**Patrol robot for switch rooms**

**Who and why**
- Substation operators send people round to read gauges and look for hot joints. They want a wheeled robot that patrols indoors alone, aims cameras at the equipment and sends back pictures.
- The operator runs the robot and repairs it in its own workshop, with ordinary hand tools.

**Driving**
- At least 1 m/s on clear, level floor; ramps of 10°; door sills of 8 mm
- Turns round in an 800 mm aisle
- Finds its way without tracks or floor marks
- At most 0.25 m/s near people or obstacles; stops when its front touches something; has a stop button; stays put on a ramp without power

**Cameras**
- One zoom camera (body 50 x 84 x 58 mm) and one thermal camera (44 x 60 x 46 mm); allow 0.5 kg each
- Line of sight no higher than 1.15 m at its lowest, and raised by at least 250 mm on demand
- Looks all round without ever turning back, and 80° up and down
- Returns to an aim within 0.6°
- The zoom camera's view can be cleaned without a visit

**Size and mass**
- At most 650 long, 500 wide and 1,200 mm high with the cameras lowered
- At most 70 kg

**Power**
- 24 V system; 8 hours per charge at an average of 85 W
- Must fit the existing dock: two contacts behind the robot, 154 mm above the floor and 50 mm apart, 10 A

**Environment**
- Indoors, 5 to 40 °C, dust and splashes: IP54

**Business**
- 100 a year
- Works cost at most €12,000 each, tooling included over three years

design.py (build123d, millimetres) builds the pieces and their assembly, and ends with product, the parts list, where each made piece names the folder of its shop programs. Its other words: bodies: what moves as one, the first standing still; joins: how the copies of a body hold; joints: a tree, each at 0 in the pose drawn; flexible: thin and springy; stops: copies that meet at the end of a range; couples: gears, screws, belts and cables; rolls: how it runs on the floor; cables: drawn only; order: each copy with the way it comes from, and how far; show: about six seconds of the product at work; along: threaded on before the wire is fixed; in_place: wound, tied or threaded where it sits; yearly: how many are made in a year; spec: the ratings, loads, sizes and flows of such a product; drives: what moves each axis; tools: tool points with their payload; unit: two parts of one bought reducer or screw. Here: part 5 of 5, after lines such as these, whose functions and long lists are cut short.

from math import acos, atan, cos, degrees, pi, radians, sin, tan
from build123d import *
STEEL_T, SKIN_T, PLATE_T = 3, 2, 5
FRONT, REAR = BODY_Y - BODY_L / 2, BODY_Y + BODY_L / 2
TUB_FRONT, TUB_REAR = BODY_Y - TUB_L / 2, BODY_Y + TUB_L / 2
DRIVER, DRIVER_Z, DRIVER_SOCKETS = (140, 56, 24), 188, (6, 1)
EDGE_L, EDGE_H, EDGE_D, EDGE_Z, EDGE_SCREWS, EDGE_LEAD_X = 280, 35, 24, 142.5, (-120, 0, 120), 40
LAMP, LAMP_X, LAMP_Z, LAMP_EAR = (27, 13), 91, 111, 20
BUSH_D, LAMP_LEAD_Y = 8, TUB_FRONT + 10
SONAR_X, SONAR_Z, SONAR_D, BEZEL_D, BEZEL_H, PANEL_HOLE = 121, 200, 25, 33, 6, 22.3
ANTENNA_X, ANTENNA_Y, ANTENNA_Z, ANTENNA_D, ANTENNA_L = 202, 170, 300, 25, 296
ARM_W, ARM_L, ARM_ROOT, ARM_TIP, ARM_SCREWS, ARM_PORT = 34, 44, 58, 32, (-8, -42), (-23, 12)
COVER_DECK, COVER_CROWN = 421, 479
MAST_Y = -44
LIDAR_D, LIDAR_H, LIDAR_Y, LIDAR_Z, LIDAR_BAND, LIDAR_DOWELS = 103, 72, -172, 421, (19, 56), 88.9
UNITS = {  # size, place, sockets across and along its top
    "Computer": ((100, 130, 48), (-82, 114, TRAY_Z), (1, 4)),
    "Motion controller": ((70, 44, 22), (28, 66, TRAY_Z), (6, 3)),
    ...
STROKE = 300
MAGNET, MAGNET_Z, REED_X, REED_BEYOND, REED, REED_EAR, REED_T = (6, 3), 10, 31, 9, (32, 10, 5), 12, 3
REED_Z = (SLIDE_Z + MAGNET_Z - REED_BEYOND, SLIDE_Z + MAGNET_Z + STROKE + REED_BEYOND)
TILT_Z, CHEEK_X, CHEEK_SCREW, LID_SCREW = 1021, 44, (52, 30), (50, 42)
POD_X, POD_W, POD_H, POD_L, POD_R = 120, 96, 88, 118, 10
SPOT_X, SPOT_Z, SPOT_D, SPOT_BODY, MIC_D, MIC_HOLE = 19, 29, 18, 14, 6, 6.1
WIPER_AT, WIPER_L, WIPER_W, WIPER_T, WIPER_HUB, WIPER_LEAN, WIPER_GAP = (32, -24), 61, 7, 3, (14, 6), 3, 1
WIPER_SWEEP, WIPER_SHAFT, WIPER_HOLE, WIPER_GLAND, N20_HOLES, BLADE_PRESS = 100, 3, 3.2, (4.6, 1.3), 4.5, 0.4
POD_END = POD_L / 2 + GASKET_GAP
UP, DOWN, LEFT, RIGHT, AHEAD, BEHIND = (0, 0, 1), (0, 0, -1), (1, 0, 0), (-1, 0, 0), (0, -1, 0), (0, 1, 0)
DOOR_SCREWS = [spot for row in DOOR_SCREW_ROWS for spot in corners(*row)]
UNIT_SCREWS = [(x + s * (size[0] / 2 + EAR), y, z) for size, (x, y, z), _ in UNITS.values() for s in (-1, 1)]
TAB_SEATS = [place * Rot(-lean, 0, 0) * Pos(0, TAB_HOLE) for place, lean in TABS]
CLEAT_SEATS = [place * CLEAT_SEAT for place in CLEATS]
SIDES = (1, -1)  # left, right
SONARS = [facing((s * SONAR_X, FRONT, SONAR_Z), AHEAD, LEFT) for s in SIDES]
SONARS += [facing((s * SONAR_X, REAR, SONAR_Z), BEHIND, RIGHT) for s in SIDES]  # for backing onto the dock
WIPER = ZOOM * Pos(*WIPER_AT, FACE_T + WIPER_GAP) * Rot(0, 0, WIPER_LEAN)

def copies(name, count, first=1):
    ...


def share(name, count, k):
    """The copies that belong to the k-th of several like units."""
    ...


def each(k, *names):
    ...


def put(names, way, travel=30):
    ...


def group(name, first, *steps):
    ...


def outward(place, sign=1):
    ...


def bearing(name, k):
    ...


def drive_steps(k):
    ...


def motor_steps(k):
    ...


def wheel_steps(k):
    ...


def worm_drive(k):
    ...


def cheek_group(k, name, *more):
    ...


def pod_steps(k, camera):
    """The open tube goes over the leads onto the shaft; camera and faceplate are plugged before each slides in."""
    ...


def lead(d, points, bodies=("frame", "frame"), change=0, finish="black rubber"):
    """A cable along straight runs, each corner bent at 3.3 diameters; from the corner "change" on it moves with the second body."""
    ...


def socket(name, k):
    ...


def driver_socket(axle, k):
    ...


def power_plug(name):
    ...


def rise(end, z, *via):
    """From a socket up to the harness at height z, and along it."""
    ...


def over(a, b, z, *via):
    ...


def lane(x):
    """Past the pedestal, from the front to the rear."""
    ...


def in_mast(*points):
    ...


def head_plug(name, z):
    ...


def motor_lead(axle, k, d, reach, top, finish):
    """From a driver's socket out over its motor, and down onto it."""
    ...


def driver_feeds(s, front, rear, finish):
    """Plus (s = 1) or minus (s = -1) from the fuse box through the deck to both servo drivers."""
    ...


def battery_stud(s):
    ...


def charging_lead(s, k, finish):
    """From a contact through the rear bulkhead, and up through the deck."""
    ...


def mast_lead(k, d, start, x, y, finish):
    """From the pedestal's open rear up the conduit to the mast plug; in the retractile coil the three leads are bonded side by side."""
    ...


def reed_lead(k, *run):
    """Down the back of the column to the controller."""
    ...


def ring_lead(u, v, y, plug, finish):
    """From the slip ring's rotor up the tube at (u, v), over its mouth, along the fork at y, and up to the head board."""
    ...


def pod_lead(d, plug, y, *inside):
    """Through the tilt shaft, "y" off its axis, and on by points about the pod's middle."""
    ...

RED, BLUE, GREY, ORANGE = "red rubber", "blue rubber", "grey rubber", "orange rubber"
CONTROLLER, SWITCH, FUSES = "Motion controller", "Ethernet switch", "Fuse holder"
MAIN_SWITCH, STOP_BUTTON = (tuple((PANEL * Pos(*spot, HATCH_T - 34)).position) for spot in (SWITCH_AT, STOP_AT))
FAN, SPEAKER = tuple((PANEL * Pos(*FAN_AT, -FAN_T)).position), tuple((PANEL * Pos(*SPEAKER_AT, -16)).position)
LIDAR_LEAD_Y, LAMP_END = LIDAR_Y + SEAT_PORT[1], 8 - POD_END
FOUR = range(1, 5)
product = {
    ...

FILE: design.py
    # Rails
    #   battery bus: battery (25.6 V, 33 Ah; 80 A for 10 s) - battery socket - fuse box; two single cores of 16 mm2, 76 A at the peak
    #   drive bus: battery bus - 80 A fuse - contactor - fuse box, 16 mm2; a 40 A fuse and two single cores of 6 mm2 for each servo driver, 15 A rated and 30 A peak
    #   24 V services: battery bus - 15 A fuse - main switch - 2 x 1.5 mm2 - power board; fused branches for converter (7.5 A), cameras (2 A) and safety relay (2 A)
    #   24 V motors: power board - the safety relay's second pair of contacts - power board; fused branches for the lift (5 A) and for pan, tilt, wiper and spot lamps (2 A)
    #   charging, 29.2 V 10 A: contacts - diode, which keeps them dead off the dock - 15 A fuse - battery bus
    #   12 V, 8 A: converter - computer, Ethernet switch, radio, lidar, and the controller's outputs for headlamps and fan
    #   5 V, 3 A: converter - motion controller - inertial unit and ultrasonic sensors; the head board makes its own 5 V, and 12 V from the motors' feed
    # Loads and inputs; but for the single cores, every cable carries its own return
    #   wheel motors: their axle's servo driver, by a cable of 3 x 1.5 mm2 and one for encoder and brake; CAN from the motion controller
    #   lift motor and its Hall pulses: lift driver; reed switches, ultrasonic sensors, headlamps, fan: motion controller
    #   stop button (two channels), safety edge (8k2) and the contactor's mirror contact: each its own input of the safety relay,
    #   which drops the contactor and the 24 V motors at once, whatever the controller does; the wheel brakes close, and lead screw and worms lock themselves
    #   pan and tilt steppers and encoders: head board, through the slip ring; cameras, spot lamps and wiper: head board, through the tilt shaft
    #   Ethernet: zoom camera, thermal camera, lidar, computer and radio have a port each; microphone: thermal camera; speaker: computer; antennas: radio
    # Driving
    #   a wheel motor gives 150 W at 3000 rpm, which is 0.48 N m; through 30:1 at 90% that is 12.9 N m at the wheel
    # Stopping
    #   the spring brakes slip at 7.5 N m a wheel and the lightened rear tyres slide, so it stops at 0.3 g; the drivers' braking is limited to the same;
    #   the brakes hold the robot on 15 degrees, facing up or down, and slip before they can lift the rear wheels, also with the mast up
    #   1.15 m/s is allowed only forward, on the level, with the mast down and 1 m clear before lidar and ultrasonic sensors;
    #   otherwise 0.2 m/s, from which the robot brakes in 7 mm; the safety edge yields under 15 once it acts, so relay, contactor and brakes have 40 ms at most;
    #   down a ramp 0.05 m/s, as only 0.13 g of braking is left on 10 degrees
    "cables": [
        lead(8, over(battery_stud(1), socket(FUSES, 3), 290), finish=RED),
        lead(8, over(battery_stud(-1), socket(FUSES, 7), 300)),
        *[lead(8, over(socket(FUSES, k), socket("Contactor", k), 303), finish=RED) for k in (1, 2)],
        *driver_feeds(1, 5, 4, RED), *driver_feeds(-1, 6, 8, "black rubber"),
        lead(5, over(power_plug("motors"), socket("Safety relay", 2), 290), finish=RED),
        lead(7, over(socket(FUSES, 9), (MAIN_SWITCH[0], MAIN_SWITCH[1] + 10, MAIN_SWITCH[2] + 10), 330), finish=RED),
        lead(7, rise(power_plug("supply"), 334, (20, -218), (90, -150), (90, 20), (MAIN_SWITCH[0], 120)) + [(MAIN_SWITCH[0], 185, MAIN_SWITCH[2]), MAIN_SWITCH], finish=RED),
        *[motor_lead(axle, k, 7, 11, 6, ORANGE) for axle in (0, 1) for k in (0, 5)],
        *[motor_lead(axle, k, 4, 0.5, -2, GREY) for axle in (0, 1) for k in (1, 4)],
        charging_lead(1, 2, RED), charging_lead(-1, 1, "black rubber"),
        lead(7, over(socket("Charging diode", 0), socket(FUSES, 10), 334), finish=RED),
        lead(5, over(power_plug("converter"), socket("Converter", 2), 275), finish=RED),
        lead(3, over(power_plug("safety"), socket("Safety relay", 0), 272), finish=RED),
        lead(5, over(power_plug("lift"), socket("Lift driver", 0), 280), finish=RED),
        lead(2, over(power_plug("bus"), socket(CONTROLLER, 7), 341, *lane(-126)), finish=GREY),
        mast_lead(1, 4, rise(socket(SWITCH, 0), 300, (-34, 36)) + [(-34, 36, 252)], 3, 0.5, BLUE),
        mast_lead(0, 4, rise(socket(SWITCH, 1), 306, (-16, 104), (-42, 36)) + [(-42, 36, 258)], -2.3, 1.2, BLUE),
        mast_lead(2, 5, rise(power_plug("head"), 325, (-90, -135), (-90, 36), (-54, 36)) + [(-54, 36, 252)], 0, -4, RED),
        lead(3, over(socket("Converter", 3), socket("Computer", 0), 312, *lane(-132)), finish=RED),
        lead(3, over(socket("Converter", 4), socket(CONTROLLER, 0), 316, *lane(-106), (-70, 50)), finish=RED),
        lead(3, over(socket("Converter", 5), socket(SWITCH, 3), 330, *lane(-96)), finish=RED),
        lead(3, over(socket("Converter", 0), socket("Radio", 0), 323, *lane(-138)), finish=RED),
        lead(3, over(socket("Converter", 1), (-3, LIDAR_LEAD_Y, LIDAR_Z), 350), finish=RED),
        lead(4, over(socket(SWITCH, 5), (3, LIDAR_LEAD_Y, LIDAR_Z), 322, (80, 20), (80, -125), (30, -160)), finish=BLUE),
        lead(4, over(socket(SWITCH, 2), socket("Computer", 2), 316), finish=BLUE),
        lead(4, over(socket(SWITCH, 4), socket("Radio", 2), 292), finish=BLUE),
        lead(3, over(socket(CONTROLLER, 12), socket("Computer", 1), 312), finish=GREY),
        lead(2, over(socket("Inertial unit", 0), socket(CONTROLLER, 6), 345, *lane(-115)), finish=GREY),
        lead(2, over(socket("Lift driver", 1), socket(CONTROLLER, 5), 300, *lane(113)), finish=GREY),
        lead(5, [*rise(socket("Lift driver", 2), 270, (122, 28), (55, 28)), (55, 4, 263), (55, MAST_Y + 35, 263)], finish=ORANGE),
        lead(3, over(socket("Safety relay", 5), socket("Contactor", 0), 305, *lane(128), (85, 60)), finish=GREY),
        lead(2, over(socket("Safety relay", 4), socket(CONTROLLER, 11), 296, *lane(118)), finish=GREY),
        lead(3, [*rise(socket("Safety relay", 3), 342, *lane(98), (STOP_BUTTON[0], 130)), (STOP_BUTTON[0], 190, STOP_BUTTON[2]), STOP_BUTTON], finish="yellow rubber"),
        lead(2, [(EDGE_LEAD_X, TUB_FRONT - PLATE_T, EDGE_Z), (EDGE_LEAD_X, -245, EDGE_Z), *rise(socket("Safety relay", 1), 280, (EDGE_LEAD_X, -245))[::-1]], finish="yellow rubber"),
        lead(3, [driver_socket(0, 2), (-12, -137, DRIVER_Z), (-5, -160, DRIVER_Z), *rise(socket(CONTROLLER, 1), 335, (-102, 20), (-102, -125), (-5, -160))[::-1]], finish=GREY),
        lead(3, [driver_socket(1, 3), (-12, 138, DRIVER_Z + 4), (0, 138, DRIVER_Z + 14), (89, 138, DRIVER_Z + 14), *rise(socket(CONTROLLER, 17), 286, (89, 138))[::-1]], finish=GREY),
        *[lead(2, [(s * SONAR_X, FRONT + 14, SONAR_Z), (s * SONAR_X, -225, SONAR_Z), (s * 164, -205, SONAR_Z),
                   *rise(socket(CONTROLLER, 9 + s), 350, (s * 146, 20), (s * 164, -205))[::-1]], finish=GREY) for s in SIDES],
        *[lead(2, [(s * SONAR_X, REAR - 14, SONAR_Z), (s * SONAR_X, 216, SONAR_Z), *rise(socket(CONTROLLER, 15 + s), 348, (s * SONAR_X, 216))[::-1]], finish=GREY) for s in SIDES],
        *[lead(2, over((s * LAMP_X, LAMP_LEAD_Y, LAMP_Z + LAMP[1] / 2), socket(CONTROLLER, k), 354, *lane(s * 120))) for s, k in ((1, 9), (-1, 13))],

        reed_lead(2, (REED_X, REED_Z[0] - REED[0] / 2)), reed_lead(3, (REED_X, REED_Z[1] - REED[0] / 2), (REED_X, COVER_DECK), (REED_X + REED[1], REED_Z[0] + REED[0])),
        lead(2, [*rise(socket(CONTROLLER, 15), 288, (28, 100), (28, 138), (-20, 140), (-20, 195)), (FAN[0], 210, FAN[2]), FAN]),
        lead(2, [*rise(socket("Computer", 3), 308, (-10, 204)), (-10, 204, SPEAKER[2]), (SPEAKER[0], 204, SPEAKER[2]), SPEAKER]),
        *[lead(2.5, [*rise(socket("Radio", 2 + s), 342, (s * 156, ANTENNA_Y)), (s * 156, ANTENNA_Y, ANTENNA_Z + ARM_PORT[0]),
                     (s * ANTENNA_X, ANTENNA_Y, ANTENNA_Z + ARM_PORT[0]), (s * ANTENNA_X, ANTENNA_Y, ANTENNA_Z - 10)]) for s in SIDES],
        ring_lead(1.1, -1.1, -3.3, "supply", RED), ring_lead(-1.1, -1.1, -1.1, "bus", GREY),
        ring_lead(-1.1, 1.1, 1.1, "thermal link", BLUE), ring_lead(1.1, 1.1, 3.3, "zoom link", BLUE),
        lead(1.5, in_mast((-4, 25, 974), (-40, 40, 974), (-40, 40, 1054), *head_plug("pan encoder", 1054)), ("head", "head"), finish=GREY),
        lead(1.5, in_mast((-36, -2, 1044), *head_plug("tilt encoder", 1044)), ("head", "head"), finish=GREY),
        lead(2, in_mast((10.3, 16, 1012), (18, 16, 1012), (18, 16, 1050), *head_plug("tilt motor", 1050)), ("head", "head"), finish=ORANGE),
        lead(2, in_mast((16, -34, 1032), *head_plug("pan motor", 1032)), ("head", "head"), finish=ORANGE),
        # Each pod lead has a loop of 100 mm beside the camera, for plugging it outside the tube
        pod_lead(2.5, "zoom", 3.3, (-34, 22, 0), (-25, 22, 0)), pod_lead(2.5, "thermal", 0, (34, 22, 0), (22, 22, 0)),
        pod_lead(2, "wiper", -3, (-34, -3, 31), (WIPER_AT[0], -3, 31), (WIPER_AT[0], -3, WIPER_AT[1]), (WIPER_AT[0], 38 - POD_END, WIPER_AT[1])),
        pod_lead(2.5, "lamps", 0.5, (-29, 0, 15), (-29, -36, SPOT_Z), (-SPOT_X - 2, -42, SPOT_Z), (-SPOT_X - 2, LAMP_END, SPOT_Z)),
        lead(2.5, in_mast(*[(POD_X + s * (SPOT_X - 2), y, TILT_Z + SPOT_Z) for s in SIDES for y in (LAMP_END, -40)[::s]]), ("pods", "pods")),
        lead(1.2, in_mast((-POD_X, 7 - POD_END, TILT_Z + SPOT_Z), (-POD_X, -22, TILT_Z + SPOT_Z), (-POD_X, -22, TILT_Z + 13)), ("pods", "pods")),
    ],
    "order": [
        {"put": ["Tub floor-1"]}, put(copies("Door nut", len(DOOR_SCREWS)), UP, 10),
        group("tub wall", "Tub wall-1", put(share("Shell nut", 4, 1), RIGHT, 10), put(share("Shell nut", 4, 2), LEFT, 10),
              put(copies("Bumper nut", 2), BEHIND, 10), put(copies("Contact block nut", 2), AHEAD, 10)),
        put("@tub wall", UP, 100), put(copies("Bulkhead", 2), UP, 130),
        put(copies("Bulkhead nut", 4), DOWN, 10), put(each(1, "Bumper bush", "Bulkhead grommet"), BEHIND, 10), put(copies("Cable bush", 2), UP, 10),
        put(copies("Contact bush", 2), AHEAD, 10),
        *[step for k in FOUR for step in drive_steps(k)],
        *[step for k in FOUR for step in motor_steps(k)],
        put("Servo driver-1", AHEAD), put("Servo driver-2", BEHIND), put(share("Driver screw", 2, 1), AHEAD), put(share("Driver screw", 2, 2), BEHIND),
        group("contacts", "Contact block-1", put(copies("Charging contact", 2), BEHIND), put(copies("Contact nut", 2), AHEAD)),
        put("@contacts", BEHIND), put(copies("Contact block screw", 2), BEHIND),
        group("bumper", "Bumper plate-1", put("Safety edge-1", AHEAD), put(copies("Edge screw", 3), BEHIND), put(copies("Headlamp", 2), BEHIND), put(copies("Headlamp screw", 4), BEHIND)),
        put("@bumper", AHEAD), put(copies("Bumper screw", 2), AHEAD),
        *[group(f"strap {k}", f"Battery strap-{k}", put(f"Strap nut-{2 * k - 1}", BEHIND, 10), put(f"Strap nut-{2 * k}", AHEAD, 10), put(f"Strap pad-{k}", DOWN)) for k in (1, 2)],
        put("@strap 1", UP, 50), put("@strap 2", UP, 50), put(share("Strap screw", 2, 1), AHEAD), put(share("Strap screw", 2, 2), BEHIND),
        group("deck", "Deck-1", put(copies("Deck nut", 6) + copies("Mount nut", 4), DOWN), put(copies("Grommet", 3), UP)),
        put("@deck", UP), put(copies("Deck screw", 4), UP), put(copies("Rubber mount", 4) + copies("Board spacer", 4), UP),
        put(["Electronics tray-1", "Power board-1"], UP), put(copies("Tray screw", 4) + copies("Power board screw", 4), UP),
        put(each(1, *UNITS, "Battery socket"), UP, 60), put(copies("Unit screw", len(UNIT_SCREWS)) + copies("Battery socket screw", 2), UP),
        group("lidar", "Lidar bracket-1", put(each(1, "Dowel", "Stepped pin"), UP), put("Lidar seat-1", UP), put(each(1, "Lidar O-ring", "Lidar gasket"), UP),
              put(each(1, "Lidar", "Lidar window"), UP), put("Lidar screw-1", DOWN)),
        put("@lidar", UP, 80), put(copies("Lidar bracket washer", 2), UP), put(copies("Lidar bracket screw", 2), UP),
        group("carriage", each(1, "Lead screw", "Lead nut"), put("Slide block-1", UP, 350), put(copies("Lead nut screw", 4), DOWN), put("Magnet-1", BEHIND),
              put(copies("Slide shim", 4), UP), put(copies("Slide glide", 4), UP), put("Stop washer-1", UP), put("End screw-2", UP),
              put("Inner column-1", UP, 330), put(copies("Slide screw", 4), DOWN, 40)),
        group("collar", "Collar-1", put(copies("Collar shim", 4), DOWN), put(copies("Collar glide", 4), DOWN)),
        # The coiled leads are drawn down the conduit, small plugs first, and the slit bush is pushed in after them
        group("column", "Column foot-1", put(bearing("Lift", 1), UP), put("Bearing retainer-1", UP), put(each(1, "Lift gearmotor", "Lift output"), DOWN),
              put(copies("Retainer screw", 4) + copies("Stop post", 2) + ["Conduit-1"], UP), put("@carriage", UP, 460), put("Mast bush-1", UP, 220),
              put("End washer-1", DOWN), put("End screw-1", DOWN),
              put("Outer column-1", UP, 600), put(copies("Column screw", 4), DOWN), put("Column wiper-1", UP, 60), put("@collar", UP, 60),
              put(copies("Collar screw", 4), UP), put(copies("Reed switch", 2), BEHIND), put(copies("Reed screw", 4), BEHIND),
              {"put": ["Pedestal-1"], "path": [[16, 0, 0], [0, 0, -70]]}, put(copies("Foot screw", 4), DOWN, 90)),
        put("@column", UP, 280), put(copies("Pedestal screw", 4), UP),
        # Each antenna is screwed in while its lead hangs free; the lead is then passed through the shell and plugged into the radio
        *[group(f"antenna {k}", f"Antenna bracket-{k}", put(f"Antenna-{k}", UP)) for k in (1, 2)],
        group("shell", "Body shell-1", *[put(f"Tab nut-{k}", outward(seat, -1), 10) for k, seat in enumerate(TAB_SEATS, 1)],
              put(share("Hatch nut", 4, 1), BEHIND, 10), put(share("Hatch nut", 4, 2), AHEAD, 10),
              *[put(f"{name}-{k}", outward(place, sign)) for k, place in enumerate(SONARS, 1) for name, sign in (("Sensor bezel", 1), ("Ultrasonic sensor", 1), ("Sensor nut", -1))],
              put("@antenna 1", LEFT), put("@antenna 2", RIGHT), put("Backing plate-1", RIGHT), put("Backing plate-2", LEFT),
              put(share("Antenna bracket screw", 2, 1), RIGHT), put(share("Antenna bracket screw", 2, 2), LEFT), put("Antenna bush-1", RIGHT), put("Antenna bush-2", LEFT)),
        {"put": ["Tub seal-1"], "in_place": "wound"},  # stuck on from the roll
        put(share("Shell spacer", 4, 1), LEFT, 10), put(share("Shell spacer", 4, 2), RIGHT, 10), put("@shell", UP, 740),
        *[step for k in FOUR for step in wheel_steps(k)],
        {"put": ["Cover seal-1"], "in_place": "wound"},  # stuck on from the roll
        *[put(f"Tab gasket-{k}", outward(seat), 10) for k, seat in enumerate(TAB_SEATS, 1)],
        group("cover", "Cover-1", put(copies("Cleat", 2), UP)), put("@cover", UP, 540),
        *[put(c, outward(seat), 12) for k, seat in enumerate(TAB_SEATS, 1) for c in each(k, "Sealing washer", "Cover screw")],
        put("Column seal-1", UP, 430), put("Shroud-1", UP, 430), *[put(f"Shroud screw-{k}", outward(seat)) for k, seat in enumerate(CLEAT_SEATS, 1)],
        put("Column cap-1", UP), put(copies("Column cap screw", 4), UP, 40),
        cheek_group(1, "Left cheek-1"), cheek_group(2, "Right cheek-1", put("Encoder reader-2", LEFT), put(share("Reader screw", 2, 2), LEFT)),
        group("tilt axis", "Tilt shaft-1", put("Worm wheel key-2", BEHIND, 10), put("Worm wheel-2", LEFT, 60), put("Wheel set screw-2", UP), put("Encoder ring-2", RIGHT, 50),
              put("Shaft circlip-1", LEFT, 40), put("Shaft circlip-2", RIGHT, 40), put("@cheek 1", LEFT, 40), put("@cheek 2", RIGHT, 50)),
        *worm_drive(1), *worm_drive(2),
        # The tube goes over the rotor's leads before their plugs are crimped on
        group("slip ring", each(1, "Slip ring", "Slip ring rotor"), put("Rotor tube-1", UP)),
        group("pan base", "Pan base-1", put("Pan seal-1", UP)),
        group("lid", "Head lid-1", put("Head board-1", DOWN), put(copies("Head board screw", 4), DOWN)),
        group("wiper", "Wiper arm-1", put("Wiper blade-1", BEHIND)),
        group("face 1", "Zoom faceplate-1", put(["Window ring-1", "Wiper stop pin-1", *copies("Spot lamp", 2)], AHEAD), put("Glass window-1", AHEAD), put("Wiper O-ring-1", BEHIND),
              put(each(1, "Wiper motor", "Wiper shaft"), BEHIND), put(copies("Wiper motor screw", 2), AHEAD), put("@wiper", AHEAD),
              put("Wiper set screw-1", -Plane(WIPER).y_dir, 8), put("Pod gasket-1", BEHIND, 45)),
        group("face 2", "Thermal faceplate-1", put("Window O-ring-1", BEHIND), put("Germanium window-1", BEHIND), put("Window keeper-1", BEHIND),
              put(copies("Keeper screw", 3), BEHIND), put("Microphone-1", AHEAD), put("Pod gasket-2", BEHIND)),
        group("head", "Head floor-1", put(bearing("Pan", 2), DOWN, 40), put(bearing("Pan", 1), DOWN), put("Floor circlip-1", DOWN), put("Pan spindle-1", DOWN, 80),
              put("Spindle circlip-1", UP, 45), put("Encoder ring-1", UP), put("Encoder reader-1", UP), put(share("Reader screw", 2, 1), UP),
              put("Worm wheel key-1", LEFT, 10), put("Worm wheel-1", UP), put("Wheel set screw-1", BEHIND),
              # The slip ring's plugs pass the spindle ahead of the tube, one at a time; the fork is screwed down as it lies on the tube's flats
              put("@slip ring", DOWN, 90), put(copies("Slip ring screw", 3), DOWN), put("Rotor fork-1", RIGHT), put(copies("Fork screw", 2), UP),
              {"put": ["Cable tie-1"], "in_place": "tied"}, put("@tilt axis", UP, 40), put(copies("Floor screw", 4), DOWN),
              put("@worm drive 1", AHEAD, 60), put(share("Drive dowel", 2, 1), DOWN), put(copies("Floor screw", 2, 5), DOWN),
              put("@worm drive 2", BEHIND, 60), put(share("Drive dowel", 2, 2), LEFT), put(copies("Tilt drive screw", 2), LEFT),
              put("@pan base", DOWN, 55), put(copies("Spindle screw", 4), DOWN),
              # The pods' leads are threaded now, one plug at a time (9 across at most, in a bore of 10), and hang out of the shaft's ends
              put(copies("Sill seal", 2), UP, 10), put(share("Cheek seal", 2, 1), AHEAD, 10), put(share("Cheek seal", 2, 2), BEHIND, 10),
              put("Head panel-1", AHEAD), put("Head panel-2", BEHIND), put(share("Head panel screw", 4, 1), LEFT), put(share("Head panel screw", 4, 2), RIGHT),
              put("Lid gasket-1", UP), put("@lid", UP), put(copies("Lid screw", 4), UP),
              put("Mast plug-1", DOWN)),  # it comes up through the column cap on its coil
        put("@head", UP, 50), put(copies("Head screw", 4), UP, 18),
        *pod_steps(1, "Zoom camera-1"), *pod_steps(2, "Thermal camera-1"),
        put(copies("Hood spacer", 4), UP), put(copies("Hood", 2), UP), put(copies("Hood screw", 4), UP),
        group("rear panel", "Rear panel-1", put(each(1, "Stop button", "Main switch"), BEHIND, 40), put(copies("Panel nut", 2), AHEAD, 40),
              put(each(1, "Fan", "Speaker"), AHEAD), put(each(1, "Fan filter", "Inlet filter"), BEHIND),
              put(copies("Fan screw", 4) + copies("Speaker screw", 4), BEHIND), put(copies("Fan nut", 4) + copies("Speaker nut", 4), AHEAD)),
        put("Hatch gasket-2", BEHIND), put(share("Hatch spacer", 4, 2), BEHIND), put("@rear panel", BEHIND, 50), put(share("Hatch screw", 4, 2), BEHIND),
        put("Hatch gasket-1", AHEAD), put(share("Hatch spacer", 4, 1), AHEAD), put("Front plate-1", AHEAD), put(share("Hatch screw", 4, 1), AHEAD),
        # The pack is charged in place; to fit or change it, the robot stands on trestles and a jack carries the door
        group("battery", "Battery door-1", put("Battery tray-1", UP), put(each(1, "Battery pad", "Door gasket"), UP), put("Battery-1", UP)),
        put("@battery", DOWN, 140), put(copies("Door screw", len(DOOR_SCREWS)), DOWN),
    ],
    "show": [
        {"move": {"roll": 600}, "seconds": 1.5},
        {"move": {"lift": STROKE, "pan": 70}, "seconds": 1.5},
        {"move": {"tilt": 45, "wiper": WIPER_SWEEP}, "seconds": 0.8},
        {"move": {"pan": -110, "tilt": -45, "wiper": 0}, "seconds": 1.5},
        {"move": {"lift": 0, "pan": 0, "tilt": 0}, "seconds": 1.2},
    ],
    "spec": {"grams": 55000, "size": [447, 565, 1073], "mates": [["Drive bracket-1", "NEMA 17"]], "volts": 24, "watts": 85, "run_hours": 8, "ip": 54},
}
